Hi Jonas, we need our own under-rack warehouse robot, with the charging dock it backs onto. The buyer is a rental firm that sends fleets out for the busy months, so expect new floors, new crews and plenty of knocks. The robot drives under a rack, lifts it and carries it to a picker. Loaded racks weigh up to 600 kg, with their centre of mass up to 1 m high and 100 mm off the middle. They are 1.25 m square and flat underneath at 280 mm off the floor, with 1,150 mm clear between the legs both ways. We need 60 mm of lift in 4 seconds or less. The robot must be able to turn under a standing rack, and a carried rack must keep its heading, or show any side, while the robot turns. There are codes on the floor and under the middle of each rack to steer by.

Reckon on 1.5 m/s, an 8-hour shift per charge at 48 V, and a million lifts. Floors are washed, with dips and humps up to 10 mm. People walk the aisles: it must stop for them, with safety functions at PL d, and it mustn't trap hands. One person should be able to push a stalled empty robot aside. Covers, fuses and wheels get swapped on site with hand tools. Robot and dock together stay under 300 kg. On charge they share a bay 1 m wide and 1.3 m deep. The dock gets a 400 V, 16 A supply, and its status lights must show over 1.2 m benches.

We'll build 1,000 sets a year. It's a mid-priced product: cost counts, but uptime sells it. We're a sheet-metal and machining shop. There's money for a handful of moulds but not for steel press tools, and our lathe only takes short work.

**Design reasoning**

**1. What the rack and the floor ask**

I budget 155 kg for the robot and 60 kg for the dock. The parts as drawn add up to 182 and 65 kg, so I use 182 for the loads.

- Laden weight: (600 + 182) × 9.81 = 7.7 kN.
- Lift: the rack plus about 42 kg of lifted parts is 6.3 kN.
- Stop: a 1.2 m/s² ramp needs 782 × 1.2 = 940 N at the tyres.
- Tipping: with the rack's centre 100 mm forward and 1 m high, the rear casters lift at about 9.81 × 143/750 = 1.9 m/s². The 143 mm is from the centre of mass of all that the pivots carry to the front pivots, and the 750 mm its height above them with the rack raised. The ramp stays well below that.

**2. Keep the middle open**

One camera reads the floor and another the rack, back to back on the robot's axis. A central screw or ram would stand in their view. Four corner screws would leave it free, but they must be kept in step. I choose four levers on two cross shafts, moved by one crank. Both ends of the stroke are dead centres, so a raised rack asks practically no holding torque.

**3. Sixty millimetres from one crank**

- The levers have 60 mm arms and swing 60°, which raises the lift frame 60 mm. The crank's throw is 30 mm.
- Mid-stroke torque is about 6,300 × 0.030 = 189 N m, and some 204 with the rod's slant. The reducer is rated at 260. At 60°/s, half a turn takes 3 s.
- The slanted connecting rod pulls about 6.7 kN. Its eye has (38 − 23) × 12 = 180 mm² left, so 37 MPa.
- The lever shafts are 35 × 10 tube. Bending at the loaded lever's weld is about 7.3 kN × 51 mm / 4,070 mm³ = 91 MPa with the rack off centre. That is close to what a fillet weld bears for a million lifts, so it must be tested, and the tube made larger in diameter if it fails, as a thicker wall adds almost nothing.
- Two 20 mm posts in plain bushings guide the frame. Lined bushes in all the links need no grease.

**4. Turning the rack**

A slewing ring with a 232 mm bore carries the disc and leaves the upper camera its view. A 24-tooth pinion drives its 144 teeth. A 1.25 m square, 600 kg rack has an inertia of about 156 kg m². Reaching 60°/s in 1.5 s takes 109 N m, against 180 rated.

The disc is 850 mm across and 10 mm thick, with rubber mats near its rim to give the rack a wide footing. A centred load bends it to about 60 MPa at the ring, and the worst stop to roughly twice that, below the 240 MPa yield of 6061-T6. Fatigue at its countersunk holes must still be worked out.

**5. Tyres that stay pressed down**

With wheels fixed in the frame, a 10 mm dip could leave them hanging. Sprung wheels have another fault: at a friction of 0.4 the laden stop needs 940/0.4 = 2,350 N on the tyres, but the empty robot weighs only 1,785 N. Springs that strong would lift it off its casters.

So the load itself does the pressing. On each side a rocker carries the drive wheel and the front caster. An equaliser carries the rear caster, and a shackle ties it to the rocker's tail. The two tyres then carry about 43% of the laden weight, 3,280 N, or 1,640 N each. With the rack off centre to one side, one tyre takes about 2,200 N, against its bearings' 3,000 N. A wheel moves 11 mm against the casters' level before the rubber buffers touch, and 14 mm to the steel stops.

The laden stop needs 47 N m per wheel; the gearmotors give 145 peak. At 191 rpm a 200 mm wheel runs at 2.0 m/s.

**6. A steel box inside covers that slide off**

Laser-cut plate, welded, suits this shop and takes the lift forces. The front wall and motor plate are 15 mm thick because the connecting rod pulls between them and the front lever shaft. Splash walls keep water from the tyres off the control board and fuses.

The front and rear shells are the same PC-ABS moulding, drilled differently. Each is held by two M5 screws and slides out under the lowered disc. It stops 300 mm short, where one spiral cable unplugs. A skirt rises with the lift inside the deck's rim, 4 mm clear, and still laps it by 5 mm when raised.

**7. Stopping, power and leads**

A scanner, a front bumper, a rear safety edge and two stop buttons feed a safety relay. A monitor watches the wheels' encoders through every stop ramp. The brakes close at speed only if the ramp or the supply fails. The bought 48 V, 35 Ah battery holds 1,680 Wh.

Leads to the wheel motors, which rock up or down by 9 mm, and to the lift hang in free spans. The disc has no wiring.

**8. A dock that stands over the robot's tail**

From the robot's nose to the back of the dock's frame is 1,103 mm, and to the back of its base 1,166 mm. A 268 mm deep cabinet behind the frame would make it 1,371 mm and miss the bay. I hang the cabinet over the tail instead, its rails 89 mm above the raised mats and its side tabs 27 mm. The bought 30 A charger sits inside, with two fans in the hood.

**Making it at 1,000 a year**

- Moulded: shells, fascias, end panels, lenses. Volume and curved shapes justify the tools.
- Wheel hubs: gravity die cast A356, turned, with polyurethane tyres moulded round them.
- Frame, levers, rods and brackets: laser cut, then bent, drilled or reamed. No press tools.
- Lever shafts: 388 mm is too long for our lathe, so they are sawn from tube, milled and ground at the journals.
- Pins, crank and pinion: turned from 42CrMo4.
- Dock: sawn box tube, welded, with folded and coated sheet.
- Bought: gearmotors, casters, slewing ring, bearings, bushes, battery, charger and safety devices.

**Putting it together**

1. Weld and coat the frame; fit the modules and pivot pins.
2. Align the lever shafts in a fixture and bolt up their bearings; fit the lift drive.
3. Add the rockers and equalisers, and lay the harness.
4. Lower the lift frame with its rods hanging. Slip in the four lower pins and lock them.
5. Fit shackles, wheels, ring, pinion, skirt, battery and disc, then slide on the shells.

**Verdict on the brief**

- 600 kg, high and off centre: met for tipping, 1.9 m/s² against the ramp's 1.2, and for lift torque, 204 N m against 260. Not yet shown for the levers' welds and the disc; load test to follow.
- Under a 280 mm rack: met, 256 mm lowered. Raised to 316 mm, it carries the rack 36 mm off the floor.
- Turning between the legs: met, 1,027 mm circle.
- 60 mm of lift in 4 s: met, a little over 3 s with starting and stopping.
- Rack heading: met, endless turning.
- Codes: in view through a 90 mm hole in the disc and a 100 mm one in the base plate; reading them at speed is to be tested.
- 1.5 m/s: met, 2.0.
- 48 V: met. 8 hours: just missed, and still to be tested. 180 W × 8 = 1,440 Wh, against 1,512 down to the 10% cut-off. That is thin, and two corner scanners at 4 W each, like the front one, take the 1,440 to 1,504. Going to charge at 30% would end the work after about 6.3 hours with them, so that limit must come down to 12%, which the controls don't have yet. It is then reached after about 7.9 hours, and the 34 Wh from there to the cut-off give 11 minutes to get to the dock. That is no full shift of work, and cells fade with age: it takes a larger battery, and room for it.
- A million lifts: to be tested.
- 10 mm dips and humps: met one at a time, 11 mm before the buffers. Missed together: a dip under a wheel with a hump under its caster can exceed the 14 mm to the stops. The rockers therefore need 10 + 10 = 20 mm of free travel, with their buffers and stops further apart. That brings the right drive motor up to the push rod and the equalisers down to the upper stops, so room there must still be found.
- Washed floors: to be tested. The laden stop needs a friction of about 0.34; if wet tyres give less, the ramp must be gentler and the scanner's fields longer.
- Stopping for people at PL d: the scanner, bumper, edge, relay and monitor are rated PL d or better; the whole chain is to be assessed. The bumper covers only about 200 mm of the nose, so the robot creeps at 0.1 m/s for its first 200 mm. Missed at the sides: nothing senses a person beside the flanks or a turning rack. Safety scanners at two opposite corners must watch all round, beyond the 1,250 × 0.707 = 884 mm that a turning rack's corner reaches. Their room in the shells' corners and their view past the legs of the rack and its neighbours are to be worked out.
- No trapped hands: missed. The disc closes to 5 mm over the deck's rim with no sensor there, and on its way up the mats close the 280 − 256 = 24 mm under the rack. The skirt guards only the linkage and gears. The corner scanners must hold the lift still while anyone is close enough to reach under the rack.
- Pushing it aside: a switch opens the brakes, but needs some charge in the battery. A flat one must first be woken by a portable charger on the charge socket. With a dead supply the brakes stay shut, so they need a hand release, which isn't in the model yet. Push force to be tested.
- Site service: met for covers, fuses and wheels. Lifting out the battery means taking the disc off.
- Under 300 kg: met, 247 as drawn.
- Bay: met, 850 by 1,166 mm, which leaves 134 mm behind the dock for the mains cord.
- Supply: met, a 400 V, 16 A plug.
- Lights over 1.2 m: met, the signal tower's lowest light starts at 1,328 mm. The small lamps on the cabinet sit lower, so the tower must repeat what they show.
- Knocks and uptime: not shown. The 3.5 mm shells need impact tests, and the wearing parts a reckoning of their life.
- Cost: not costed. The parts and the seven moulds and dies must be priced before release.

The model that follows still lacks the corner scanners, their hold on the lift, the longer rocker travel, the larger battery and the brakes' hand release. It can't be released without them.

design.py (build123d, millimetres) builds the pieces and their assembly, and ends with product, the parts list, where each made piece names the folder of its shop programs. Its other words: bodies: what moves as one, the first standing still; joins: how the copies of a body hold; joints: a tree, each at 0 in the pose drawn; flexible: thin and springy; stops: copies that meet at the end of a range; loops: pins that close a linkage; couples: gears, screws, belts and cables; rolls: how it runs on the floor; cables: drawn only; order: each copy with the way it comes from, and how far; show: about six seconds of the product at work; comes_out: pulls right out; along: threaded on before the wire is fixed; carries: the load of its use; yearly: how many are made in a year; spec: the ratings, loads, sizes and flows of such a product; drives: what moves each axis; tools: tool points with their payload. Part 1 of 4:

FILE: design.py
"""Under-rack warehouse robot for 600 kg, backed onto its charging dock. The front is -y, the robot's left +x."""

from functools import cache
from math import acos, atan2, cos, degrees, pi, radians, sin, sqrt, tan

from build123d import *


def ring(diameter, count, start=0):
    """Points on a bolt circle."""
    return [polar(diameter / 2, start + k * 360 / count) for k in range(count)]


def polar(radius, angle):
    return radius * cos(radians(angle)), radius * sin(radians(angle))


def grid(xs, ys):
    return [(x, y) for x in xs for y in ys]


def about(centre, points):
    return [(centre[0] + x, centre[1] + y) for x, y in points]


def both(half):
    """A symmetric outline from its half on +x."""
    return [*half, *[(-x, y) for x, y in reversed(half)]]


def swung(point, centre, angle):
    """The point, turned about a centre."""
    arm = (Vector(point) - Vector(centre)).rotate(Axis.Z, angle)
    return centre[0] + arm.X, centre[1] + arm.Y


SIDES = (1, -1)  # left, right
PAYLOAD, DRIVE_OFF = 600, 900
LEAD_IN = 0.8  # chamfer on pins, spigots and bores
PITCH = {3: 0.5, 5: 0.8, 6: 1, 8: 1.25, 12: 1.75, 14: 2}

# Shells
LENGTH, WIDTH = 950, 650
NOSE, NOSE_R, CORNER_R = 465, 760, 110
WALL, LEAN, DRAFT = 3.5, 1, 0.75  # for the moulds the walls lean in from the hem, and the flanks taper toward the nose
DECK_Z, HEM_Z, SEAM_GAP = 224, 30, 1
DECK_RISE = 0.6  # degrees from the nose to the seam, for the mould's slide
SHOULDER_R, BROW_R = 12, 7
RECESS, BEVEL = 8, 15  # the fascia's bed, and the width of the slope down to it
CHEEK_Z, JAW_Z = 161, 60  # upper ends of that slope
JAW = [(169, JAW_Z), (225, 147), (246, CHEEK_Z)]  # x, z
TEMPLE = ((-308, CHEEK_Z), (-277, 214))  # y, z: where the recess ends on the flank
HUMP_Z, HUMP_TOP, HUMP_FOOT = 238, 52, 80
CHIN_X, CHIN_Z = 90, JAW_Z - BEVEL  # the front bumper
EDGE_X, EDGE_DEPTH, BUMPER_HOLE = 290, 20, (0, 37)  # the rear safety edge, and the way for the leads of both
SKIRT_X, SKIRT_Y, SKIRT_GAP = 219, 257, 4  # no fingertip fits between the lift's skirt and the deck's rim
HATCH_X, HATCH_Y, HATCH_R = SKIRT_X + SKIRT_GAP, SKIRT_Y + SKIRT_GAP, 6
SKIRT_LAP, RAIL_Z, GUSSET_X = 5, 199, 168  # the raised skirt still laps the rim, which lies on steel rails
VENT_HOLES, VENT_D = [(-195 - 10 * k, 44) for k in range(9)], 7
FLANK_SCREW_YS, FLANK_SCREW_Z = (-153, -122), 50  # in the front shell, and in the rear one
TRIM_T = 3  # fascia, lenses, end panel
FASCIA = [(167, 61), (223, 148), (245, 162), (345, 162), (345, 214), (62, 214), (48, 233)]
FASCIA_END = [(-470, 50), (-377, 50), (-280, 214), (-280, 240), (-470, 240)]  # y, z
LENS_GAP = 0.5  # round each lens
LENS = [(183, 211), (200, 183), (216, 175), (345, 175), (345, 211)]
LENS_END = [(-450, 172), (-318, 186), (-299, 207), (-450, 210)]  # y, z
PANEL = [(163, 65), (201, 127), (172, 161)]
WINDOW_W, WINDOW_H, WINDOW_Z = 130, 74, 111
PANEL_BOSSES, CUP_Y, CUP_FLOOR = grid((-140, 140), (86, 138)), -430, 2.5
STOP_AT, RESET_AT, EYE_AT, BUTTON_HOLE = (144, 189), (-102, 190), (0, 191), 22.5  # IEC 60947-5-1 holes
RELEASE_AT = (226, 72)  # brake release, in the rear shell
LAMP_X, LAMP_Y, LAMP_Z = 222, -402, 188
LAMP_BOARD, LAMP_HOLES, PCB_T = (58, 42), [(-18, -15), (18, -15)], 1.6
PEGS = [(-80, 68), (80, 68)]  # they steady the nose in the end bracket
TAPPING_PILOT = 2.3

# Turntable
DISC_D, DISC_T, DISC_Z, DISC_HOLE, DISC_TURN = 850, 10, 243, 90, 12.5
DISC_SINK, INDEX_SINK = 18, 13.5  # for ISO 10642 M8 and M6
MAT_D, MAT_T, MAT_GAP = 670, 3, 95
DISC_BOLTS, INDEX_BOLTS, INDEX_T = ring(330, 12), ring(170, 2, -25), 6
MODULE, RING_TEETH, PINION_TEETH, BACKLASH = 2.5, 144, 24, 0.15
RING_H, RACE_D, RING_BORE, RING_BOLTS = 28, 294, 232, ring(258, 12, 15)
RING_SEAT, RING_PLAY, RING_SINK = 3, 0.15, 12  # the ring's faced seat leaves a spigot for its bore
PINION_AT, PINION_Z, PINION_W = (0, MODULE * (RING_TEETH + PINION_TEETH) / 2), 213, 22
PINION_BORE, KEY_W, KEYWAY_TO = 16, 5, 10.3  # DIN 6885 keyway
TURN_PILOT, TURN_BOLTS = 50, ring(70, 4, 45)
TURN_HOLES = about(PINION_AT, TURN_BOLTS)
SKIRT_T, SKIRT_BOLTS, PILLAR_H, PILLAR_THREAD = 1.5, grid((-104, 104), (-172, 172)), 25, 10
HOME_AT, SENSING_GAP = (-103, 0), 1.5

# Frame
CLEARANCE, BASE_T, WALL_T, PLATE_T, HEAVY_T = 25, 6, 8, 12, 15
FLOOR = CLEARANCE + BASE_T
BOX_X, BOX_Y, WALL_TOP, CROSS_TOP = 204, 260, 186, 163  # outer faces of the welded box
INNER_X = BOX_X - WALL_T
WING_X, WELL_Y, TONGUE_X, TONGUE_Y, FLOOR_HOLE = 316, 90, 120, 428, 100
LEDGE_X, LEDGE_Y, SPLASH_Y = 243, 73, 140  # the rocker's heel lands on the ledge; a splash wall stands behind each tyre
SHEET_T, BRACKET_T = 3, 5
WAY, SIDE_WAY, FRONT_WAYS = (60, 44, 16), (182, 120), grid((-130, 0), [102])  # cable ways: width, height and corner; places
BRACKET_W, BRACKET_FOOT, BRACKET_BOLTS = 30, 38, grid([-27], (-7.5, 7.5))
END_Y, END_FEET, END_BOLTS = 425, [(-90, 22), (90, 22)], grid((-72, 72), (WINDOW_Z - 20, WINDOW_Z + 20))

# Running gear but for the tyres
TRACK, WHEEL_D, WHEEL_W, RIM_D = 560, 200, 65, 184
AXLE_Z = WHEEL_D / 2
DISH, DISH_D, DISH_R, WEB_T, HUB_PILOT, WHEEL_BOLTS = 40, 164, 4, 12, 32, ring(56, 8)
HUB_X = TRACK / 2 - WHEEL_W / 2 + DISH
ROCKER_X, DRIVE_PILOT, DRIVE_BOLTS = 224, 110, ring(145, 4, 45)
# On each side a rocker carries the drive wheel and the front caster, and an equaliser, shackled to its tail, the rear caster. Both casters'
# loads so press the drive wheel down: the two tyres carry 43% of the laden weight (3280 N), 48% of the empty one, and 36% in a laden stop.
PIVOT, PIVOT_D, PIVOT_BOLTS = (-222, 120), 25, ring(60, 4, 45)
ROCK, FREE_ROCK = 2.2, 1.7  # to the steel stops, and to the first touch of the buffers: the wheel is then 14 and 11 off the casters' level
EQUALISER, EQUALISER_OUT, EQUALISER_NECK, EQUALISER_SPIGOT_D = (274, 136), 20, 36, 20
EQUALISER_X, EQUALISER_GAP = ROCKER_X + EQUALISER_OUT, 4
EQUALISER_BOLTS = [polar(30, angle) for angle in (-100, -55, 55, 100)]  # between the rear wall and the caster's screws
PIVOT_FLANGE_D, PIVOT_FLANGE_T, PIVOT_SPIGOT, PIVOT_L, PIVOT_GROOVE_D = 74, 9, 7, 51, 23.9
BOSS_D, BOSS_L, BOSS_BORE, BUSH_LIP = 45, 35, 28, 1.5
BOSS_X = BOX_X + PIVOT_FLANGE_T + 0.5 + BUSH_LIP
PIVOT_GROOVE = PIVOT_FLANGE_T + BOSS_L + 2 * BUSH_LIP + 1
CLIP_T, GROOVE_W = 1.2, 1.3  # DIN 471
FRONT_CASTER, REAR_CASTER, CASTER_H, CASTER_D, TRAIL = (190, -360), (245, 340), 85, 65, 20
CASTER_BOLTS = grid((-24, 24), (-36, 36))
SHELF_Z = CASTER_H + PLATE_T
BUFFER_AT, BUFFER_D, BUFFER_H, TAIL_YS = (233, 115), 40, 20, (76, 91)
BUFFERS = [(s * BUFFER_AT[0], BUFFER_AT[1]) for s in SIDES]
BUFFER_GAP = round((BUFFER_AT[1] - PIVOT[0]) * tan(radians(FREE_ROCK)))
FOOT_Z = FLOOR + BUFFER_H + BUFFER_GAP
FOOT_T = 20
STOP_LUG_Z = FOOT_Z + FOOT_T + BUFFER_GAP + BUFFER_H
SHACKLE, SHACKLE_X, SHACKLE_Y, SHACKLE_EYE_R, SHACKLE_BORE = 90, EQUALISER_X + PLATE_T, 118, 16, 18
SHACKLE_ZS = (FOOT_Z + FOOT_T / 2, FOOT_Z + FOOT_T / 2 + SHACKLE)
SHACKLE_PIN_D, SHACKLE_PIN_L, SHACKLE_THREAD = 16, 16, 18  # ISO 7379
FOOT_EAR, FOOT_THREAD, FOOT_CORE = (SHACKLE_X - BUFFER_AT[0], SHACKLE_Y - BUFFER_AT[1]), (12, 22), (10.3, 29)  # place; diameters and depths

# Lift
STROKE, ARM, SWING, THROW = 60, 60, 30, 30
LIFT_ARM, PULL_ARM = polar(ARM, -SWING), polar(ARM, 90 - SWING)
LUG_Y, SHAFT_Z, SHAFT_D, SHAFT_L = 140, 112, 30, 388
SHAFT_LEAD = (29.6, 3)  # diameter and length of the ends that start the bearings
SHAFT_TUBE_D, SHAFT_TUBE_T, JOURNAL_L, JOURNAL_R = 35, 10, 42, 8  # cold-drawn tube, EN 10305-1
SHAFT_YS = (-LUG_Y - LIFT_ARM[0], LUG_Y - LIFT_ARM[0])
LEVER_X, LEVER_T, LEVER_HUB_R, LEVER_EYE_R = 112, 15, 30, 20
ROD_T, EYE_R, ROD_W, EYE_BORE = 12, 19, 20, 23
LIFT_ROD, PUSH_ROD, CON_ROD = 86, 2 * LUG_Y, 135
PIN_D, PIN_PRESS, RUN_PLAY, COLLAR_D, COLLAR_T, END_PLAY, PIN_L = 20, 0.06, 0.04, 26, 6, 0.8, 23.5
ROD_OFF = COLLAR_T + END_PLAY
PIN_GROOVE, PIN_GROOVE_D = ROD_OFF + ROD_T + END_PLAY, 19
ROD_PIN_L, ROD_PIN_GRIP, ROD_PIN_NOSE, SLIP_PLAY = 39, 8, 3, 0.02  # the lift rods' lower pins slip in last, and a keeper holds each
KEEPER_NECK, KEEPER_PLAY, KEEPER_REACH, KEEPER_ANGLE = 14, 0.3, 23, 105
KEEPER_BOLT = about(LIFT_ARM, [polar(KEEPER_REACH, KEEPER_ANGLE)])[0]
LUG_X, LUG_REACH = LEVER_X - 2 * ROD_OFF - ROD_T, 33
LOW_PIN_Z, PULL_PIN_Z = SHAFT_Z + LIFT_ARM[1], SHAFT_Z + PULL_ARM[1]
LUG_PIN_Z = LOW_PIN_Z + LIFT_ROD
CRANK_Z, CRANK_D = 155, 94
CRANK_Y = SHAFT_YS[0] + PULL_ARM[0] - sqrt((CON_ROD + THROW) ** 2 - (PULL_PIN_Z - CRANK_Z) ** 2)  # lowered, the crank is at dead centre
CRANK_ANGLE = degrees(atan2(PULL_PIN_Z - CRANK_Z, SHAFT_YS[0] + PULL_ARM[0] - CRANK_Y))
CRANK_PILOT, CRANK_PILOT_L, (CRANK_DOWEL, *FLANGE_BOLTS) = 40, 4, ring(63, 8, 180)  # ISO 9409-1-63-7-M6
CRANK_BOLTS = FLANGE_BOLTS[:3] + FLANGE_BOLTS[4:]  # the crank pin stands over the seventh
DOWEL_D, DOWEL_L, DOWEL_OUT = 6, 16, 6
MOTOR_PLATE_X, LIFT_PILOT, LIFT_BOLTS = 80, 110, ring(145, 4, 45)
BEARING_BOLTS, BEARING_HOLE, BEARING_FLANGE, SET_SCREW_Z = [(0, -58.5), (0, 58.5)], 16, 13, 35  # UCFL206, on M14 bolts
BEARING_WAY, BEARING_WASHER = 15, (15, 28, 2.5)  # ISO 273 fine; ISO 7089
LIFT_Z, LIFT_T, LIFT_HOLE = 189, 20, 150
LIFT_TOP = LIFT_Z + LIFT_T
LUG_HOLES, LUG_DOWELS = [[(s * (LUG_X - LEVER_T / 2), end * (LUG_Y + out * LUG_REACH)) for end in (-1, 1) for s in SIDES] for out in SIDES]
LUG_SINK, TURN_SINK = 9, 6  # counterbores
POSTS, POST_D, POST_L, POST_SEAT, POST_THREAD = [(-70, -227), (70, 227)], 20, 160, 10, 18
GUIDE_BOLTS, GUIDE_D, GUIDE_FLANGE, GUIDE_PLAY = ring(43, 4, 45), 32, 8, 0.1  # round flange, tandem, size 20
GUIDE_SEAT, DRIVER_WAY = 32.2, 10  # the bushings settle on the posts, and are then screwed down through the lift frame
GUIDE_WAYS = [p for post in POSTS for p in about(post, GUIDE_BOLTS)]
GUIDE_Z = CROSS_TOP + WALL_T
PAD_D, PAD_BORE, PAD_T = 34, 21, LIFT_Z - GUIDE_Z - GUIDE_FLANGE
SWITCH_ZS = (45, 91)

# Electrics
BRIDGE_Z, BRIDGE_Y, BRIDGE_W, BRIDGE_FEET = 140, 54, 72, grid((-22, 22), (-72, 72))
CAMERA_EARS = [(-28, 0), (28, 0)]
AMPLIFIERS, AMPLIFIER_EARS, SPREADER_T = [(x, -128) for x in (63, 21, -21, -63)], [(0, -36), (0, 36)], 6
EAR_T, SOCKET_H = 4, 8
AMPLIFIER = (40, 58, 76, AMPLIFIER_EARS, [(-9, 21), (9, 21), (13, -21), (7, 7), (-7, 7), (-13, -21), (7, -7), (-7, -7), (0, -21)])  # width, depth, height, ears, sockets
COMPUTER_AT, COMPUTER_EARS = (5, -335), [(-62, 0), (62, 0)]
CONVERTER_AT, CONVERTER_EARS = (-95, 214), [(-50, 0), (50, 0)]
FUSES_AT, FUSES_EARS = (-262, 205), [(0, -53), (0, 53)]
RELAY_AT, RELAY_EARS = (140, 208), [(-37, -28), (37, 28)]
MONITOR_AT, MONITOR_EARS = (10, 208), [(-37, 28), (37, -28)]
CONTACTORS, PRECHARGE_AT, CONTACTOR_EARS = [(50, 135), (-50, 135)], (0, 135), [(0, -30), (0, 30)]
COMPUTER = (108, 84, 36, COMPUTER_EARS, [*grid((-36, -18, 0, 18, 36), [-24]), *grid((-27, -9, 9, 27), [24])])
CONVERTER = (84, 62, 26, CONVERTER_EARS, [(-26, 0), (26, 12), (26, -12), (4, -12), (4, 12)])
FUSES = (70, 92, 32, FUSES_EARS, [(0, 14), *grid((-20, 8), (-30, -10))])
RELAY = (58, 70, 36, RELAY_EARS, grid((-21, -7, 7, 21), (-24, -8, 8, 24)))
MONITOR = (58, 70, 26, MONITOR_EARS, grid((-21, -7, 7, 21), (-24, 24)))
CONTACTOR = (44, 44, 40, CONTACTOR_EARS, [(14, -11), (-14, -11), (0, 11), (0, -11), (14, 11), (-14, 11)])
PRECHARGE = (44, 44, 24, CONTACTOR_EARS, [(14, 11), (-14, 11), (0, 11)])
MODULE_HOLES = [*about(COMPUTER_AT, COMPUTER_EARS), *about(CONVERTER_AT, CONVERTER_EARS), *about(FUSES_AT, FUSES_EARS),
                *about(RELAY_AT, RELAY_EARS), *about(MONITOR_AT, MONITOR_EARS), *[p for c in (*CONTACTORS, PRECHARGE_AT) for p in about(c, CONTACTOR_EARS)]]
AMPLIFIER_HOLES = [p for a in AMPLIFIERS for p in about(a, AMPLIFIER_EARS)]
BOARD_AT, BOARD, BOARD_HOLES, SPACER_H = (268, 205), (80, 120), grid((-35, 35), (-55, 55)), 10
BOARD_PLUGS = {"supply": (-14, 52), "relay": (12, 52), "bus": (0, -52), "lift down": (-33, -30), "lift up": (-33, -12), "home": (-33, 6), "front lamps": (33, -26), "rear lamps": (33, -8)}
LAMP_PLUGS = [(-7, -9), (7, -9)]
FRONT_JUNCTION, REAR_JUNCTION = (-278, -218), (288, 104)  # each shell unplugs outside the welded box: x, y on the base plate; x, z on the left splash wall
JUNCTION_EARS, JUNCTION_PORTS = [(-30, 0), (30, 0)], grid((-14, 0, 14), (10, 24))
JUNCTION, TRUNK_SOCKET, TRUNK_DROP = (44, 16, 32), (15, 12), 11  # width, depth, height; the M12 socket's diameter and length
SPLASH_TAPS = about(REAR_JUNCTION, [(y, x) for x, y in JUNCTION_EARS])
DISTRIBUTOR_AT, TRUNK_D, COIL_R, COIL_PITCH, COIL_TURNS = (-260, -326), 7, 22, 8, 10.25  # under each shell's deck, and its spiral cable
ANTENNAS = [(290, -120), (-290, -120)]
BASE_TAPS = {3: about(BOARD_AT, BOARD_HOLES), 6: ANTENNAS, 8: BUFFERS,
             5: [*MODULE_HOLES, *AMPLIFIER_HOLES, *BRIDGE_FEET, *about(FRONT_JUNCTION, [(y, x) for x, y in JUNCTION_EARS]), *[(x, s * (END_Y - y)) for x, y in END_FEET for s in SIDES]]}
WALL_TAPS = {6: [*about(PIVOT, PIVOT_BOLTS), *about(EQUALISER, EQUALISER_BOLTS)]}
BEARING_HOLES = [p for y in SHAFT_YS for p in about((y, SHAFT_Z), BEARING_BOLTS)]
BATTERY, BATTERY_Y, BATTERY_Z, BATTERY_BOLTS = (328, 140, 175), 334, 41, grid((-178, 178), (294, 370))
PLUG_W, PLUG_H, PLUG_TIP_Y, SOCKET_Y = 90, 36, 428, 457

# Dock
DOCK_BASE, DOCK_BASE_Y, DOCK_BASE_T, BASE_EARTH = (626, 294), 543, 6, (-30, 40)
DOCK_FRONT, DOCK_BACK, DOCK_X = 507, 627, 281  # faces of the tube frame
TUBE, TUBE_T, TUBE_PILOT, LEG_W, SKIN_T, SKIN_R = 30, 2, 3.8, 40, 1.5, 2
MAST_X, MAST_TOP, SHOULDER_Z = 133, 1250, 598
MAST_YS = (DOCK_FRONT + TUBE / 2, DOCK_BACK - TUBE / 2)
LEG_X, LEG_TOP, RAIL_ZS, STRUT_Z, STRUT_SCREW_X = DOCK_X - LEG_W / 2, 593, (50, 290), 575, 210
HEAD_X, KNEE_Z, WAIST_Z, SKIRT_Z = 121, 320, 425, 14
HEAD_SCREWS, PLUG_BOLTS = grid((-100, 100), RAIL_ZS), grid((-66, 66), (WINDOW_Z - 25, WINDOW_Z + 25))
LOWER_SCREWS = [(LEG_X, 280), (MAST_X, 165)]
KICK_X, KICK_Z = 276, 54  # the raised strip at the foot of each lower panel
KICK_SCREWS = grid((LEG_X, MAST_X), [(SKIRT_Z + KICK_Z) / 2])
UPPER_SCREWS = [(LEG_X, 465), (STRUT_SCREW_X, STRUT_Z)]
FLANK_SCREWS = [(DOCK_FRONT + 20, 40), (DOCK_FRONT + 20, 570), (DOCK_BACK - 20, 40)]
BACK_SCREWS = grid((-LEG_X, LEG_X), (80, 530))
MAST_SCREW_ZS = (665, 930, 1195)
GUARD_X, GUARD_Y, GUARD_H, HEAD_WAY = 235, 240, 20, 12
GUARD_TAB, GUARD_TAB_Y = (90, 78), 295
CAP_X, CAP_W, CAP_T = 100, 96, 6
TOWER_X, BUTTONS_X, TOWER_BOLTS, BUTTONS_BOLTS = -8, 22, [(0, -21), (0, 21)], [(0, -34), (0, 34)]  # on the cap
CAP_BOLTS = [*about((TOWER_X, 0), TOWER_BOLTS), *about((BUTTONS_X, 0), BUTTONS_BOLTS)]
TOWER_FOOT, TIER_H, SOUNDER_H, BUTTONS_Z = 72, 53, 68, 64
GLAND_AT, MAINS_D = (200, 440), 64
CASE_GLANDS = [(25, 590), (70, 590), (40, 1092)]  # in each half of the cabinet's back
STILE, STILE_THREAD, STILE_X, STILE_YS = 20, 17, 118, (GUARD_Y + TUBE / 2, DOCK_FRONT - TUBE / 2)
CABINET_X, CABINET_FRONT, CABINET_BACK = STILE_X + STILE / 2 + SKIN_T, 238, 506
DOOR_Z, HOOD_Z, CABINET_TOP, DOOR_T = 560, 1128, 1205, 2
CABINET_SCREW_ZS, HOOD_SCREW_Z = (468, 770, 1084), 1168
HINGE_ZS, HINGE_AT, LOCK_X, VENT_Z = (652, 1056), (CABINET_X + 1, CABINET_FRONT - 5), -95, 577
HINGE_PITCH, HINGE_LEAF, HINGE_REACH, LEAF_T = 22, 18, 36, 6.5
LEAF_HOLE = (CABINET_X - HINGE_AT[0], CABINET_FRONT + HINGE_REACH - HINGE_AT[1])
FLAP_HOLE = (CABINET_X - HINGE_LEAF - HINGE_AT[0], CABINET_FRONT - HINGE_AT[1])
HINGE_SCREW_ZS = [z + s * HINGE_PITCH / 2 for z in HINGE_ZS for s in SIDES]
CONTROL_Z, CONTROL_XS = 1165, (-92, -48, -8)  # stop, start, selector
PILOT_LAMPS = [(18, 1182), (58, 1182), (96, 1182), (96, 1168), (96, 1154)]
CASE_STUD, HOOD_STUD, DOOR_STUD, BACK_STUD, PAN_STUD, TERMINAL_T = (97, 632), (-85, 1175), (80, 720), (80, 440), (-80, 390), 1  # earth points
CHARGER_Z, CHARGER_BOLTS = 850, grid((-70, 70), (-185, 185))
FAN, FAN_T, FAN_BOLTS, FAN_Z, FAN_XS = 60, 25, grid((-25, 25), (-25, 25)), 1163, (34, -34)  # exhaust fans in the hood's back
FAN_SLOT, FAN_SLOT_PITCH, FAN_SLOT_LS = 4, 6, (28, 42, 50, 54, 56, 54, 50, 42, 28)
PAN_Z, PAN_SCREWS = DOOR_Z + 3, grid((350, 432), (475, 505))  # the cabinet's floor
STILE_HOLE_ZS, BOX_SCREW_X = (455, 482), 18
DOOR_STOP_D, DOOR_STOP_H, DOOR_STOP_DROP = 12, 5.5, 20  # the locks draw the door 0.5 into its stops


# Features that many pieces share; each works on the sketch or part being built.
def outline(points, radius=0, mode=Mode.ADD):
    with BuildSketch() as shape:
        Polygon(*points, align=None)
        if radius:
            fillet(shape.vertices(), radius)
    add(shape.sketch, mode=mode)


def holes(diameter, points, mode=Mode.SUBTRACT):
    with Locations(*points):
        Circle(diameter / 2, mode=mode)


def windows(width, height, radius, points, mode=Mode.SUBTRACT):
    with Locations(*points):
        RectangleRounded(width, height, radius, mode=mode)


def barrel(diameter, z0, z1, points=((0, 0),), mode=Mode.ADD):
    with Locations(*[(x, y, (z0 + z1) / 2) for x, y in points]):
        Cylinder(diameter / 2, abs(z1 - z0), mode=mode)


def bore(diameter, z0, z1, points=((0, 0),)):
    barrel(diameter, z0, z1, points, Mode.SUBTRACT)


def block(width, depth, z0, z1, points=((0, 0),), radius=0, mode=Mode.ADD):
    with BuildSketch(Plane.XY.offset(z0)) as plan:
        with Locations(*points):
            RectangleRounded(width, depth, radius) if radius else Rectangle(width, depth)
    extrude(plan.sketch, amount=z1 - z0, mode=mode)


def hexagon(across, z0, z1, mode=Mode.ADD):
    with BuildSketch(Plane.XY.offset(z0)) as plan:
        RegularPolygon(across / 2, 6, major_radius=False)
    extrude(plan.sketch, amount=z1 - z0, mode=mode)


def stub(diameter, length, start, way, mode=Mode.ADD, taper=0):
    """A round boss or hole from a point along any direction; a taper narrows it on the way."""
    foot = (Align.CENTER, Align.CENTER, Align.MIN)
    with Locations(Plane(start, z_dir=way)):
        if taper:
            Cone(diameter / 2, diameter / 2 - length * tan(radians(taper)), length, align=foot, mode=mode)
        else:
            Cylinder(diameter / 2, length, align=foot, mode=mode)


def turned(profile):
    """Revolves (radius, z) points about z."""
    with BuildSketch(Plane.XZ) as section:
        Polygon(*profile, align=None)
    revolve(section.sketch, Axis.Z)


def rims(part, diameter, *heights):
    """The round edges of that diameter at those heights."""
    return [e for e in part.edges().filter_by(GeomType.CIRCLE)
            if abs(2 * e.radius - diameter) < 0.001 and any(abs(e.arc_center.Z - z) < 0.001 for z in heights)]


def folded(plane, points, thickness, radius):
    """The section of bent sheet, from the corners of its middle line and the inside radius."""
    with BuildSketch(plane) as section:
        with BuildLine() as middle:
            FilletPolyline(*points, radius=radius + thickness / 2)
        trace(middle.edges(), line_width=thickness)
    return section.sketch


def gear(teeth):
    """Involute teeth of 20 degrees, the first on +x."""
    pitch = MODULE * teeth / 2
    base, root, tip = pitch * cos(radians(20)), pitch - 1.25 * MODULE, pitch + MODULE
    involute = lambda r: tan(acos(base / r)) - acos(base / r)
    half = lambda r: degrees((pi * MODULE / 2 - BACKLASH) / (2 * pitch) + involute(pitch) - involute(max(r, base)))
    foot = max(base, root)
    radii = [foot + (tip - foot) * f for f in (0, 0.1, 0.3, 0.6, 1)]
    with BuildSketch() as wheel:
        with BuildLine():
            for k in range(teeth):
                at, following = k * 360 / teeth, (k + 1) * 360 / teeth
                for side in SIDES:
                    Spline(*[polar(r, at + side * half(r)) for r in radii])
                    if root < base:
                        Line(polar(root, at + side * half(root)), polar(base, at + side * half(base)))
                ThreePointArc(polar(tip, at - half(tip)), polar(tip, at), polar(tip, at + half(tip)))
                ThreePointArc(polar(root, at + half(root)), polar(root, (at + following) / 2), polar(root, following - half(root)))
        make_face()
    return wheel.sketch


# ---- The skin ----
def lean(z):
    """How far the walls have drawn in at that height."""
    return (z - HEM_Z) * tan(radians(LEAN))


def ceiling(y):
    """The deck's underside, that far from the seam."""
    return DECK_Z - WALL + (NOSE - abs(y)) * tan(radians(DECK_RISE))


def nose_y(x, z, inset):
    """Where the nose lies at x and z, that far inside the skin."""
    return NOSE_R - NOSE - sqrt((NOSE_R - inset - lean(z)) ** 2 - x ** 2)


def on_nose(at, inset):
    """The plane that touches the nose at (x, z), facing out."""
    y = nose_y(*at, inset)
    out = Vector(at[0], y - NOSE_R + NOSE, 0).normalized()
    return Plane((at[0], y, at[1]), x_dir=(-out.Y, out.X, 0), z_dir=(out.X, out.Y, tan(radians(LEAN))))


def flank_x(y, z, inset=0):
    return WIDTH / 2 + y * tan(radians(DRAFT)) - (inset + lean(z)) / cos(radians(DRAFT))


def on_flank(side, y, z):
    """The plane that touches a flank, facing out."""
    x_out, y_out = polar(1, -DRAFT)
    return Plane((side * flank_x(y, z), y, z), x_dir=(-y_out, side * x_out, 0), z_dir=(side * x_out, y_out, tan(radians(LEAN))))


def plan(inset, z, back=0):
    """Half of the body seen from above, that far inside the skin: flanks, corners and nose."""
    middle, way, out = Vector(0, NOSE_R - NOSE), Vector(polar(1, -90 - DRAFT)), Vector(polar(1, -DRAFT))
    start = Vector(flank_x(0, HEM_Z, CORNER_R), 0) - middle
    run = -start.dot(way) + sqrt(start.dot(way) ** 2 - start.length ** 2 + (NOSE_R - CORNER_R) ** 2)
    corner = middle + start + way * run
    radius, seam_x = CORNER_R - inset - lean(z), flank_x(back, z, inset)
    flank_end, nose_end = corner + out * radius, corner + (corner - middle).normalized() * radius
    with BuildSketch(Plane.XY.offset(z)) as half:
        with BuildLine():
            for s in SIDES:
                Line((s * seam_x, back), (s * flank_end.X, flank_end.Y))
                RadiusArc((s * flank_end.X, flank_end.Y), (s * nose_end.X, nose_end.Y), s * radius)
            ThreePointArc((nose_end.X, nose_end.Y), (0, nose_y(0, z, inset)), (-nose_end.X, nose_end.Y))
            Line((seam_x, back), (-seam_x, back))
        make_face()
    return half.sketch


@cache
def prism(inset):
    """All that lies that far inside the leaning walls."""
    with BuildPart() as tool:
        extrude(plan(inset, 0, 15), amount=300)
        draft(tool.faces().sort_by(Axis.Z)[1:-1], Plane.XY, LEAN)
    return tool.part


def decked(inset, wall, radius, back):
    """The plan raised to the deck, with a rounded upper edge."""
    with BuildPart() as tool:
        add(prism(inset + wall))
        split(bisect_by=Plane.XZ.offset(-back), keep=Keep.TOP)
        split(bisect_by=Plane((0, -NOSE, DECK_Z - wall), z_dir=(0, *polar(1, 90 + DECK_RISE))), keep=Keep.BOTTOM)
        fillet([e for e in tool.faces().sort_by(Axis.Z)[-1].edges() if e.center().Y < -1], radius - wall)
    return tool.part


def through(a, b, c, toward):
    """The plane through three points, facing a direction."""
    normal = (Vector(b) - Vector(a)).cross(Vector(c) - Vector(a))
    return Plane(a, z_dir=normal if normal.dot(Vector(toward)) > 0 else -normal)


def slope(side, start, end):
    """The bevel beside one slanted edge of the fascia."""
    foot = Vector(start) + (Vector(end) - Vector(start)).normalized().rotate(Axis.Z, -90) * BEVEL
    return through(*[(side * x, nose_y(x, z, inset), z) for (x, z), inset in ((start, RECESS), (end, RECESS), ((foot.X, foot.Y), 0))], (0, -1, 0))


def scoop(level, wall, planes):
    """All that lies above a bevel which runs round the body up to a level, and in front of the planes."""
    with BuildPart() as tool:
        block(2 * WIDTH, NOSE, level - 1.2 * BEVEL, 300, [(0, -NOSE + 100)])
        loft([plan(wall - RECESS / 2, level - 1.5 * BEVEL), plan(wall + 1.5 * RECESS, level + BEVEL / 2)], ruled=True, mode=Mode.SUBTRACT)
        for plane in planes:
            split(bisect_by=plane.offset(-wall), keep=Keep.TOP)
    return tool.part


@cache
def half_body(wall=0):
    """The solid front half; with a wall, the room inside it."""
    back = 5 if wall else 0
    (low_y, low_z), (high_y, high_z) = TEMPLE
    temples = [through((s * flank_x(low_y, low_z, RECESS), low_y, low_z), (s * flank_x(high_y, high_z, RECESS), high_y, high_z),
                       (s * flank_x(low_y + BEVEL, low_z), low_y + BEVEL, low_z), (0, -1, 0)) for s in SIDES]
    with BuildPart() as hump:  # over the front camera
        with BuildSketch(Plane.XZ.offset(NOSE)):
            outline(both([(HUMP_FOOT + 8 - 1.3 * wall, HUMP_Z - 40), (HUMP_TOP - 0.45 * wall, HUMP_Z - wall)]), 6 - wall)
        extrude(amount=HATCH_Y - 10 - NOSE)
        add(prism(RECESS + wall), mode=Mode.INTERSECT)
    with BuildPart() as body:
        add(decked(0, wall, SHOULDER_R, back))
        for s, temple in zip(SIDES, temples):
            add(scoop(CHEEK_Z, wall, [temple]), mode=Mode.SUBTRACT)
            for start, end in zip(JAW, JAW[1:]):
                add(scoop(JAW_Z, wall, [slope(s, start, end), Plane((-s * 20, 0, 0), z_dir=(s, 0, 0))]), mode=Mode.SUBTRACT)
        add(scoop(CHEEK_Z, wall, [Plane.XZ.offset(-low_y + 50)]), mode=Mode.SUBTRACT)
        add(decked(RECESS, wall, BROW_R, back))
        add(hump.part)
        if not wall:  # the rim round the hatch
            extrude(hatch_outline(WALL, DECK_Z - 1, 40), amount=HUMP_Z - DECK_Z + 1, taper=LEAN)
            split(bisect_by=Plane.XZ, keep=Keep.TOP)
        split(bisect_by=Plane.XY.offset(HEM_Z - wall), keep=Keep.TOP)
    return body.part


@cache
def shell_openings():
    """What the mould's slide forms in the nose: windows, and the sockets for the end panel's bosses."""
    with BuildPart() as tool:
        with BuildSketch(Plane.XZ.offset(NOSE)):
            with Locations((0, WINDOW_Z)):
                RectangleRounded(WINDOW_W + 4, WINDOW_H + 4, 8)
            with Locations(STOP_AT, RESET_AT, EYE_AT):
                Circle(20)
            with Locations(*[(s * LAMP_X, LAMP_Z + 7) for s in SIDES]):
                RectangleRounded(50, 26, 8)
        extrude(amount=-NOSE - LAMP_Y, taper=3)
        for x, z in PANEL_BOSSES:
            stub(7.4, 25, (x, CUP_Y - CUP_FLOOR, z), (0, -1, 0), taper=-1)
            stub(3.3, 5, (x, CUP_Y + 1, z), (0, -1, 0), taper=-1)
    return tool.part


@cache
def shell_bosses():
    with BuildPart() as bosses:
        for x, z in PANEL_BOSSES:
            stub(12, 25, (x, CUP_Y, z), (0, -1, 0), taper=-1)
        for x, z in lamp_bosses():
            stub(6, 35, (x, LAMP_Y, z), (0, -1, 0), taper=-DRAFT)
        for x, z in PEGS:
            stub(9, 45, (x, BRACKET_T + 3 - END_Y, z), (0, -1, 0), taper=-DRAFT)
        add(prism(RECESS + WALL / 2), mode=Mode.INTERSECT)
        for x, z in lamp_bosses():
            stub(TAPPING_PILOT, 9, (x, LAMP_Y, z), (0, -1, 0), Mode.SUBTRACT, 0.5)
        for x, z in PEGS:
            stub(5, 45, (x, BRACKET_T + 3 - END_Y, z), (0, -1, 0), Mode.SUBTRACT, DRAFT)
    return bosses.part


@cache
def shell_blank():
    """The closed shell with its bosses."""
    with BuildPart() as shell:
        add(half_body())
        add(half_body(WALL), mode=Mode.SUBTRACT)
        add(shell_bosses())
    return shell.part


def lamp_bosses():
    return [p for s in SIDES for p in about((s * LAMP_X, LAMP_Z), LAMP_HOLES)]


def hatch_outline(grow, z, back):
    with BuildSketch(Plane.XY.offset(z)) as opening:
        outline(both([(HATCH_X + grow, -HATCH_Y - grow), (HATCH_X + grow, back)]), HATCH_R + grow)
    return opening.sketch


def hatch():
    """The deck's opening for the lift's skirt."""
    with BuildPart() as tool:
        extrude(hatch_outline(0.3, HUMP_Z + 1, 50), amount=DECK_Z - 2 * WALL - HUMP_Z, taper=LEAN)
    return tool.part


@cache
def shell_moulding():
    with BuildPart() as shell:
        add(shell_blank())
        add(shell_openings(), mode=Mode.SUBTRACT)
        add(hatch(), mode=Mode.SUBTRACT)
    return shell.part


def shell_holes(rear):
    """What is drilled in a shell: diameters, and planes on the skin."""
    found = [(6, on_nose(BUMPER_HOLE, 0)), *[(6.6, on_flank(s, FLANK_SCREW_YS[rear], FLANK_SCREW_Z)) for s in SIDES]]
    if rear:  # the brake release and the vents
        found += [(BUTTON_HOLE, on_nose(RELEASE_AT, 0)), *[(VENT_D, on_flank(s, y, z)) for s in SIDES for y, z in VENT_HOLES]]
    return found


def drilled_shell(rear):
    with BuildPart() as shell:
        add(shell_moulding())
        for diameter, place in shell_holes(rear):
            with Locations(place):
                Cylinder(diameter / 2, 3 * WALL, mode=Mode.SUBTRACT)
    return shell.part


def make_front_shell():
    return drilled_shell(rear=False)


def make_rear_shell():
    return drilled_shell(rear=True)


def make_front_bumper():
    """The chin: a foam pad with a switching strip inside."""
    with BuildPart() as bumper:
        for z, reach in ((HEM_Z, LENGTH / 2), (CHIN_Z + 3, LENGTH / 2), (JAW_Z - 4, NOSE - 8)):
            with BuildSketch(Plane.XY.offset(z)):
                outline(both([(CHIN_X, -reach), (CHIN_X + 30, 40 - reach)]))
        loft(ruled=True)
        add(half_body(), mode=Mode.SUBTRACT)
    return bumper.part


def make_safety_edge():
    with BuildPart() as edge:
        add(prism(-EDGE_DEPTH))
        block(2 * EDGE_X, LENGTH, HEM_Z, CHIN_Z, [(0, -LENGTH / 2)], mode=Mode.INTERSECT)
        add(prism(0), mode=Mode.SUBTRACT)
    return edge.part


def patch(front, side, radius, grow=0):
    """What lies within an outline seen from the front, drafted, and one seen from the side."""
    with BuildPart() as tool:
        with BuildSketch(Plane.XZ.offset(NOSE)):
            outline(front, radius)
            if grow:
                offset(amount=grow)
        extrude(amount=-NOSE - TEMPLE[1][0], taper=DRAFT)
        with BuildSketch(Plane.YZ):
            outline(side, 2)
            if grow:
                offset(amount=grow)
        extrude(amount=WIDTH, both=True, mode=Mode.INTERSECT)
    return tool.part


def lens_patch(side, grow=0):
    return patch([(side * x, z) for x, z in LENS], LENS_END, 4, grow)


def window_patch(margin):
    with BuildPart() as tool:
        with BuildSketch(Plane.XZ.offset(NOSE)):
            with Locations((0, WINDOW_Z)):
                RectangleRounded(WINDOW_W + 2 * margin, WINDOW_H + 2 * margin, 6)
        extrude(amount=-20, taper=3)
    return tool.part


def fascia_blank():
    with BuildPart() as fascia:
        add(prism(RECESS - TRIM_T))
        add(prism(RECESS), mode=Mode.SUBTRACT)
        add(patch(both(FASCIA), FASCIA_END, 5), mode=Mode.INTERSECT)
    return fascia.part


def fascia_moulding():
    with BuildPart() as fascia:
        add(fascia_blank())
        add([lens_patch(1, LENS_GAP), lens_patch(-1, LENS_GAP), window_patch(-0.5)], mode=Mode.SUBTRACT)
        for x, z in PANEL_BOSSES:
            stub(7.6, 25, (x, CUP_Y, z), (0, -1, 0), Mode.SUBTRACT, -1)
    return fascia.part


def make_fascia():
    with BuildPart() as fascia:
        add(fascia_moulding())
        with Locations(*[on_nose(at, RECESS - TRIM_T) for at in (STOP_AT, RESET_AT, EYE_AT)]):
            Cylinder(BUTTON_HOLE / 2, 4 * TRIM_T, mode=Mode.SUBTRACT)
    return fascia.part


def make_left_lens():
    with BuildPart() as lens:
        add(prism(RECESS - TRIM_T))
        add(prism(RECESS), mode=Mode.SUBTRACT)
        add(lens_patch(1), mode=Mode.INTERSECT)
    return lens.part


def make_right_lens():
    with BuildPart() as lens:
        mirror(make_left_lens(), about=Plane.YZ)
    return lens.part


def end_panel_blank():
    with BuildPart() as panel:
        with BuildSketch(Plane.XZ.offset(NOSE)):
            outline(both(PANEL), 12)
        extrude(amount=-50, taper=1)
        add(prism(RECESS - TRIM_T), mode=Mode.SUBTRACT)
        for x, z in PANEL_BOSSES:
            stub(6.8, 25, (x, CUP_Y - CUP_FLOOR, z), (0, -1, 0), taper=-DRAFT)
            stub(TAPPING_PILOT, 12, (x, CUP_Y - CUP_FLOOR, z), (0, -1, 0), Mode.SUBTRACT, 0.5)
        add(prism(RECESS - 2 * TRIM_T), mode=Mode.INTERSECT)
        stub(61, 40, (STOP_AT[0], -NOSE, STOP_AT[1]), (0, 1, 0), Mode.SUBTRACT, -1)  # room for the stop button's collar
    return panel.part


def make_end_panel():
    with BuildPart() as panel:
        add(end_panel_blank())
        add(window_patch(0), mode=Mode.SUBTRACT)
    return panel.part


def disc_blank():
    with BuildPart() as disc:
        with BuildSketch():
            Circle(DISC_D / 2)
            holes(DISC_HOLE, [(0, 0)])
        extrude(amount=DISC_T)
    return disc.part


def make_disc():
    with BuildPart() as disc:
        add(disc_blank())
        chamfer(rims(disc, DISC_D, 0, DISC_T), LEAD_IN)
        with Locations(*[(x, y, DISC_T) for x, y in DISC_BOLTS]):
            CounterSinkHole(4.5, DISC_SINK / 2, counter_sink_angle=90)
        with Locations(*[(x, y, DISC_T) for x, y in INDEX_BOLTS]):
            CounterSinkHole(3.3, INDEX_SINK / 2, counter_sink_angle=90)
    return disc.part


def make_grip_mat():
    with BuildPart() as mat:
        with BuildSketch() as sector:
            Circle(DISC_D / 2 - 1)
            holes(MAT_D, [(0, 0)])
            with Locations((MAT_GAP / 2, MAT_GAP / 2)):
                Rectangle(DISC_D, DISC_D, align=Align.MIN, mode=Mode.INTERSECT)
            fillet(sector.vertices(), 3)
        extrude(amount=MAT_T)
    return mat.part


# ---- Welded frame ----
def make_base_plate():
    quarter = [(TONGUE_X, TONGUE_Y), (TONGUE_X, BOX_Y + 6), (WING_X, BOX_Y + 6), (WING_X, WELL_Y)]
    well = [(BOX_X + 3, -WELL_Y), (BOX_X + 3, LEDGE_Y), (LEDGE_X, LEDGE_Y), (LEDGE_X, WELL_Y)]
    with BuildPart() as plate:
        with BuildSketch():
            outline(both([*[(x, -y) for x, y in quarter], *well, *reversed(quarter)]), 8)
            holes(FLOOR_HOLE, [(0, 0)])
            holes(5, BRACKET_HOLES)
            for d, points in BASE_TAPS.items():
                holes(d, points)
        extrude(amount=BASE_T)
    return plate.part


def make_side_wall():
    tail, notch, crest = BATTERY_BOLTS[1][1] + 5, CROSS_TOP + 7, EQUALISER[1] + 41  # the lowered skirt passes through the notch
    with BuildPart() as wall:
        with BuildSketch():
            outline([(-BOX_Y, FLOOR), (BOX_Y, FLOOR), (BOX_Y, SHELF_Z), (tail, SHELF_Z), (tail, SHELF_Z + 15), (EQUALISER[0] + 30, crest), (BOX_Y + 3, crest),
                     (BOX_Y, notch), (BOX_Y - 10, notch), *both([(BOX_Y - 40, WALL_TOP)]), (-BOX_Y, CROSS_TOP + 3)])
            windows(96, 118, 8, [(0, AXLE_Z)])  # the drive motor stays 6 clear at the rocker's stops
            windows(*WAY, [SIDE_WAY])
            windows(44, 90, 16, [(-98, 108)])
            holes(PIVOT_D, [PIVOT])
            holes(EQUALISER_SPIGOT_D, [EQUALISER])
            holes(BEARING_WAY, BEARING_HOLES)
            holes(DRIVER_WAY, about(KEEPER_BOLT, grid(SHAFT_YS, [SHAFT_Z])))
            for d, points in WALL_TAPS.items():
                holes(d, points)
        extrude(amount=WALL_T)
    return wall.part


def make_splash_wall():
    """Keeps the tyre's spray off the control board and the fuses. The lift's skirt passes its step, and the equaliser swings down into its slot."""
    top, sill = int(ceiling(SPLASH_Y)) - 4, STOP_LUG_Z + PLATE_T
    near, far = EQUALISER_X - EQUALISER_GAP, SHACKLE_X + EQUALISER_GAP
    with BuildPart() as wall:
        with BuildSketch():
            outline([(BOX_X, FLOOR), (WING_X - 1, FLOOR), (WING_X - 1, top - 8), (WING_X - 9, top), (far, top), (far, sill), (near, sill), (near, RAIL_Z),
                     (HATCH_X, RAIL_Z), (HATCH_X, CROSS_TOP), (BOX_X, CROSS_TOP)])
            holes(5, SPLASH_TAPS)
        extrude(amount=SHEET_T)
    return wall.part


def make_deck_rail():
    """Stands on edge under the hatch's rim and across the shells' seam, so that a hand can't press the rim down past the skirt."""
    with BuildPart() as rail:
        with BuildSketch():
            outline([(-BOX_Y, RAIL_Z), (BOX_Y, RAIL_Z), *[(y, ceiling(y)) for y in (BOX_Y, 0, -BOX_Y)]])
        extrude(amount=BRACKET_T)
    return rail.part


def make_rail_gusset():
    """Laps a cross wall, reaches over the side wall to the deck rail's end, and backs the rim's corner."""
    foot, top, reach = CROSS_TOP - 23, int(ceiling(BOX_Y)), HATCH_X + BRACKET_T + 1
    with BuildPart() as gusset:
        with BuildSketch():
            outline([(GUSSET_X, foot), (INNER_X - 2, foot), (INNER_X - 2, WALL_TOP - 4), (reach, RAIL_Z - 4), (reach, top), (GUSSET_X, top)], 3)
        extrude(amount=BRACKET_T)
    return gusset.part


def make_stop_lug():
    """Carries the upper buffer, and stops the rocker's horn."""
    edge = BUFFER_AT[0] + BUFFER_D / 2
    with BuildPart() as lug:
        with BuildSketch():
            outline([(BOX_X, TAIL_YS[0]), (LEDGE_X - 3, TAIL_YS[0]), (LEDGE_X - 3, BUFFER_AT[1] - 19), (edge, BUFFER_AT[1] - 8), (edge, SPLASH_Y), (BOX_X, SPLASH_Y)])
            holes(8, [BUFFER_AT])
        extrude(amount=PLATE_T)
    return lug.part


def make_front_wall():
    with BuildPart() as wall:
        with BuildSketch():
            outline(both([(INNER_X, FLOOR), (INNER_X, CROSS_TOP)]))
            windows(42, 76, 10, [(LEVER_X + LEVER_T + ROD_OFF + ROD_T + 2, CROSS_TOP)])  # the connecting rod, and its way off the pins
            windows(*WAY, FRONT_WAYS)
            holes(12, [(POSTS[0][0], z) for z in SWITCH_ZS])
        extrude(amount=HEAVY_T)
    return wall.part


def make_rear_wall():
    with BuildPart() as wall:
        with BuildSketch():
            outline(both([(INNER_X, FLOOR), (INNER_X, CROSS_TOP)]))
            windows(280, 76, 20, [(0, 94)])
        extrude(amount=WALL_T)
    return wall.part


def make_guide_shelf(thickness=WALL_T):
    with BuildPart() as shelf:
        with BuildSketch():
            RectangleRounded(64, 2 * (BOX_Y - POSTS[1][1]), 4)
            holes(GUIDE_SEAT, [(0, 0)])
            holes(5, GUIDE_BOLTS)
        extrude(amount=thickness)
    return shelf.part


def make_battery_shelf():
    inner, back = BATTERY[0] / 2 + 4, BATTERY_BOLTS[1][1] + 12
    with BuildPart() as shelf:
        with BuildSketch():
            outline([(inner, BOX_Y), (BOX_X, BOX_Y), (BOX_X, back), (inner, back)], 3)
            holes(6, [p for p in BATTERY_BOLTS if p[0] > 0])
        extrude(amount=PLATE_T)
    return shelf.part


def make_motor_plate():
    """Carries the lift gearmotor; its top backs the front of the hatch's rim."""
    with BuildPart() as plate:
        with BuildSketch():
            outline([(CRANK_Y - 63, FLOOR), (-BOX_Y, FLOOR), (-BOX_Y, CROSS_TOP), (-BOX_Y - 3, CROSS_TOP + 8), (-BOX_Y - 3, int(ceiling(BOX_Y))), (CRANK_Y - 63, CRANK_Z + 63)], 4)
            holes(LIFT_PILOT + 0.4, [(CRANK_Y, CRANK_Z)])
            holes(9, about((CRANK_Y, CRANK_Z), LIFT_BOLTS))
            windows(64, 36, 14, [(CRANK_Y, 65)])
        extrude(amount=HEAVY_T)
    return plate.part


def make_shell_bracket():
    """Stands on the base plate and backs the flank; x = 0 is the flank's inside at its screw."""
    low, high = FLOOR + BRACKET_T / 2, DECK_Z - SHOULDER_R
    web = [(lean(FLANK_SCREW_Z) - lean(z) - BRACKET_T / 2, z) for z in (low, high)]
    with BuildPart() as bracket:
        extrude(folded(Plane.XZ, [(-BRACKET_FOOT, low), *web], BRACKET_T, BRACKET_T), amount=BRACKET_W / 2, both=True)
        bore(6, FLOOR, FLOOR + BRACKET_T, BRACKET_BOLTS)
        with Locations(Pos(0, 0, FLANK_SCREW_Z) * Rot(0, 90 - LEAN, 0)):
            Cylinder(2.5, 3 * BRACKET_T, mode=Mode.SUBTRACT)
    return bracket.part


def make_end_bracket():
    """Carries the scanner in front and the charge socket behind."""
    foot = FLOOR + BRACKET_T / 2
    with BuildPart() as bracket:
        extrude(folded(Plane.YZ, [(32, foot), (BRACKET_T / 2, foot), (BRACKET_T / 2, WINDOW_Z + 42)], BRACKET_T, BRACKET_T), amount=105, both=True)
        bore(6, FLOOR, FLOOR + BRACKET_T, END_FEET)
        with BuildSketch(Plane.XZ):
            windows(104, 58, 5, [(0, WINDOW_Z)], Mode.ADD)
            holes(5, END_BOLTS, Mode.ADD)
            holes(10.5, PEGS, Mode.ADD)
        extrude(amount=-BRACKET_T, mode=Mode.SUBTRACT)
    return bracket.part


def make_camera_bridge():
    foot, top = FLOOR + SHEET_T / 2, BRIDGE_Z - SHEET_T / 2
    with BuildPart() as bridge:
        extrude(folded(Plane.YZ, both([(BRIDGE_Y + 27, foot), (BRIDGE_Y, foot), (BRIDGE_Y, top)]), SHEET_T, 4), amount=BRIDGE_W / 2, both=True)
        bore(6, FLOOR, FLOOR + SHEET_T, BRIDGE_FEET)
        bore(3, BRIDGE_Z - SHEET_T, BRIDGE_Z, [*CAMERA_EARS, *[(y, x) for x, y in CAMERA_EARS]])
    return bridge.part

def make_amplifier_plate():
    with BuildPart() as plate:
        with BuildSketch():
            with Locations((0, AMPLIFIERS[0][1])):
                RectangleRounded(172, 90, 4)
            holes(5.5, AMPLIFIER_HOLES)
        extrude(amount=SPREADER_T)
    return plate.part


# ---- Running gear ----
def make_rocker_plate():
    nose, (neck, tail) = FRONT_CASTER[1] - 48, TAIL_YS
    heel = [swung((y - 4, FLOOR), PIVOT, ROCK) for y in TAIL_YS]  # lands flat on the base plate
    horn = [swung((y + 1, STOP_LUG_Z), PIVOT, -ROCK) for y in (tail, neck - 3)]  # lands flat under the stop lug
    with BuildPart() as plate:
        with BuildSketch():
            outline([*heel, *horn, (66, 108), (66, 166), (-66, 166), (nose + 100, 152), (nose, 115), (nose, SHELF_Z),
                     (nose + 106, SHELF_Z), (nose + 124, 84), (PIVOT[0] - 15, 84), (-66, 34), (66, 34)], 3)
            with Locations((neck, FOOT_Z + FOOT_T / 2)):  # slot for the foot
                Rectangle(20, FOOT_T + 0.2, align=(Align.MIN, Align.CENTER), mode=Mode.SUBTRACT)
            holes(DRIVE_PILOT, [(0, AXLE_Z)])
            holes(9, about((0, AXLE_Z), DRIVE_BOLTS))
            holes(BOSS_D, [PIVOT])
            windows(86, 50, 24, [(-120, 108)])
        extrude(amount=PLATE_T)
    return plate.part


def make_rocker_foot():
    """Lies between the two buffers and covers their whole faces; its ear takes the shackle's lower screw."""
    with BuildPart() as foot:
        with BuildSketch():
            Circle(BUFFER_D / 2 + 1)
            with Locations((ROCKER_X + PLATE_T / 2 - BUFFER_AT[0], 0)):
                Rectangle(2 * PLATE_T, BUFFER_AT[1] - TAIL_YS[0], align=(Align.CENTER, Align.MAX))
            with Locations(FOOT_EAR):
                Rectangle(BUFFER_D / 2, 24, align=(Align.MAX, Align.CENTER))
        extrude(amount=FOOT_T)
        for d, depth in (FOOT_THREAD, FOOT_CORE):
            stub(d, depth, (*FOOT_EAR, FOOT_T / 2), (-1, 0, 0), Mode.SUBTRACT)
    return foot.part


def caster_pad(width, shift):
    with BuildPart() as pad:
        with BuildSketch():
            with Locations((shift, 0)):
                RectangleRounded(width, 100, 6)
            holes(9, CASTER_BOLTS)
        extrude(amount=PLATE_T)
    return pad.part


def make_rocker_pad():
    return caster_pad(96, 8)


def make_equaliser_pad():
    return caster_pad(72, 0)


def make_equaliser_plate():
    (y, z), eye = EQUALISER, SHACKLE_ZS[1]
    nose, heel, tail = SHACKLE_Y - SHACKLE_EYE_R, REAR_CASTER[1] - 48, REAR_CASTER[1] + 44
    with BuildPart() as plate:
        with BuildSketch():
            outline([(nose, eye + SHACKLE_EYE_R), (nose, eye - SHACKLE_EYE_R), (y - 42, z), (y - 22, SHELF_Z + 4), (heel, SHELF_Z), (tail, SHELF_Z), (tail, SHELF_Z + 15), (y + 22, z + 35)], 6)
            holes(BOSS_D, [EQUALISER])
            holes(12, [(SHACKLE_Y, eye)])
        extrude(amount=PLATE_T)
    return plate.part


def make_shackle():
    return rod(SHACKLE, ROD_W - 4, SHACKLE_EYE_R, SHACKLE_BORE, HEAVY_T)


def make_rocker_boss():
    with BuildPart() as boss:
        barrel(BOSS_D - 0.2, 0, BOSS_L)
        bore(BOSS_BORE, 0, BOSS_L)
        chamfer(boss.edges().filter_by(GeomType.CIRCLE), LEAD_IN)
    return boss.part


def flanged_pin(spigot, bolts, out=0):
    """Its spigot sits in the side wall, and its flange on the wall's outer face, at z = 0; a neck sets the journal further out."""
    journal, groove = PIVOT_D - RUN_PLAY, PIVOT_GROOVE + out
    with BuildPart() as pin:
        barrel(PIVOT_FLANGE_D, 0, PIVOT_FLANGE_T)
        barrel(spigot - RUN_PLAY, -PIVOT_SPIGOT, 0)
        if out:
            barrel(EQUALISER_NECK, 0, PIVOT_FLANGE_T + out)
        barrel(journal, 0, groove)
        barrel(PIVOT_GROOVE_D, groove, groove + GROOVE_W)  # DIN 471 groove
        barrel(journal, groove + GROOVE_W, PIVOT_L + out)
        chamfer([*rims(pin, spigot - RUN_PLAY, -PIVOT_SPIGOT), *rims(pin, journal, PIVOT_L + out)], LEAD_IN)
        bore(6.6, 0, PIVOT_FLANGE_T, bolts)
    return pin.part


def make_pivot_pin():
    return flanged_pin(PIVOT_D, PIVOT_BOLTS)


def make_equaliser_pin():
    return flanged_pin(EQUALISER_SPIGOT_D, EQUALISER_BOLTS, EQUALISER_OUT)


def make_wheel_hub():
    with BuildPart() as hub:
        barrel(RIM_D, -DISH, WHEEL_W - DISH)
        bore(DISH_D, -DISH, 0)
        bore(DISH_D, WEB_T, WHEEL_W)
        fillet(rims(hub, DISH_D, 0, WEB_T), DISH_R)
        bore(HUB_PILOT, 0, WEB_T)
        chamfer(rims(hub, HUB_PILOT, 0), LEAD_IN)
        bore(9, 0, WEB_T, WHEEL_BOLTS)
    return hub.part


def make_tyre():
    with BuildPart() as tyre:
        barrel(WHEEL_D, -DISH, WHEEL_W - DISH)
        fillet(tyre.edges().filter_by(GeomType.CIRCLE), 6)
        bore(RIM_D, -DISH, WHEEL_W)
    return tyre.part


# ---- Lift and turning drive ----
def make_lever_shaft():
    """Full size under the levers' welds, and stepped down for the bearings."""
    end, root = SHAFT_L / 2, SHAFT_L / 2 - JOURNAL_L
    with BuildPart() as shaft:
        with BuildSketch(Plane.XZ):
            for diameter, reach in ((SHAFT_LEAD[0], end), (SHAFT_D, end - SHAFT_LEAD[1]), (SHAFT_TUBE_D, root)):
                Rectangle(diameter / 2, 2 * reach, align=(Align.MIN, Align.CENTER))
            holes(2 * JOURNAL_R, grid([SHAFT_D / 2 + JOURNAL_R], (-root, root)))  # the journals' run-outs
        revolve(axis=Axis.Z)
        bore(SHAFT_TUBE_D - 2 * SHAFT_TUBE_T, -end, end)
    return shaft.part


def make_lever():
    with BuildPart() as lever:
        with BuildSketch():
            Circle(LEVER_HUB_R)
            spread = degrees(acos((LEVER_HUB_R - LEVER_EYE_R) / ARM))
            for end, angle in ((LIFT_ARM, -SWING), (PULL_ARM, 90 - SWING)):
                with Locations(end):
                    Circle(LEVER_EYE_R)
                outline([polar(LEVER_HUB_R, angle - spread), *about(end, [polar(LEVER_EYE_R, angle - s * spread) for s in SIDES]), polar(LEVER_HUB_R, angle + spread)])
            outline([(0, 0), *about(polar(LEVER_EYE_R, 45 - SWING), [LIFT_ARM, PULL_ARM])])  # web between the arms
            holes(SHAFT_TUBE_D + 0.3, [(0, 0)])
            holes(PIN_D, [LIFT_ARM, PULL_ARM])
            holes(6, [KEEPER_BOLT])
        extrude(amount=LEVER_T)
    return lever.part


def rod(length, width=ROD_W, eye=EYE_R, seat=EYE_BORE, thickness=ROD_T):
    with BuildPart() as link:
        with BuildSketch() as shape:
            with Locations((0, 0), (length, 0)):
                Circle(eye)
            with Locations((length / 2, 0)):
                Rectangle(length, width)
            fillet([v for v in shape.vertices() if abs(abs(v.Y) - width / 2) < 0.001], 15)
            holes(seat, [(0, 0), (length, 0)])
        extrude(amount=thickness)
    return link.part


def make_lift_rod():
    return rod(LIFT_ROD)


def make_push_rod():
    return rod(PUSH_ROD, ROD_W - 4)


def make_connecting_rod():
    return rod(CON_ROD, ROD_W + 4)


def make_link_pin():
    shank, journal = PIN_D + PIN_PRESS, PIN_D - RUN_PLAY
    with BuildPart() as pin:
        barrel(shank, -LEVER_T, 0)
        barrel(COLLAR_D, 0, COLLAR_T)
        barrel(journal, COLLAR_T, PIN_GROOVE)
        barrel(PIN_GROOVE_D, PIN_GROOVE, PIN_GROOVE + GROOVE_W)  # DIN 471 groove
        barrel(journal, PIN_GROOVE + GROOVE_W, PIN_L)
        chamfer([*rims(pin, shank, -LEVER_T), *rims(pin, journal, PIN_L)], LEAD_IN)
    return pin.part


def make_rod_pin():
    """Goes through the lever, whose outer face is at z = 0; its nose finds the eye of the hanging rod."""
    radius, groove = (PIN_D - SLIP_PLAY) / 2, SHEET_T + KEEPER_PLAY
    with BuildPart() as pin:
        turned([(0, -ROD_PIN_L), (radius - ROD_PIN_NOSE / 2, -ROD_PIN_L), (radius, ROD_PIN_NOSE - ROD_PIN_L), (radius, 0), (KEEPER_NECK / 2, 0),
                (KEEPER_NECK / 2, groove), (radius, groove), (radius, ROD_PIN_GRIP), (0, ROD_PIN_GRIP)])
    return pin.part
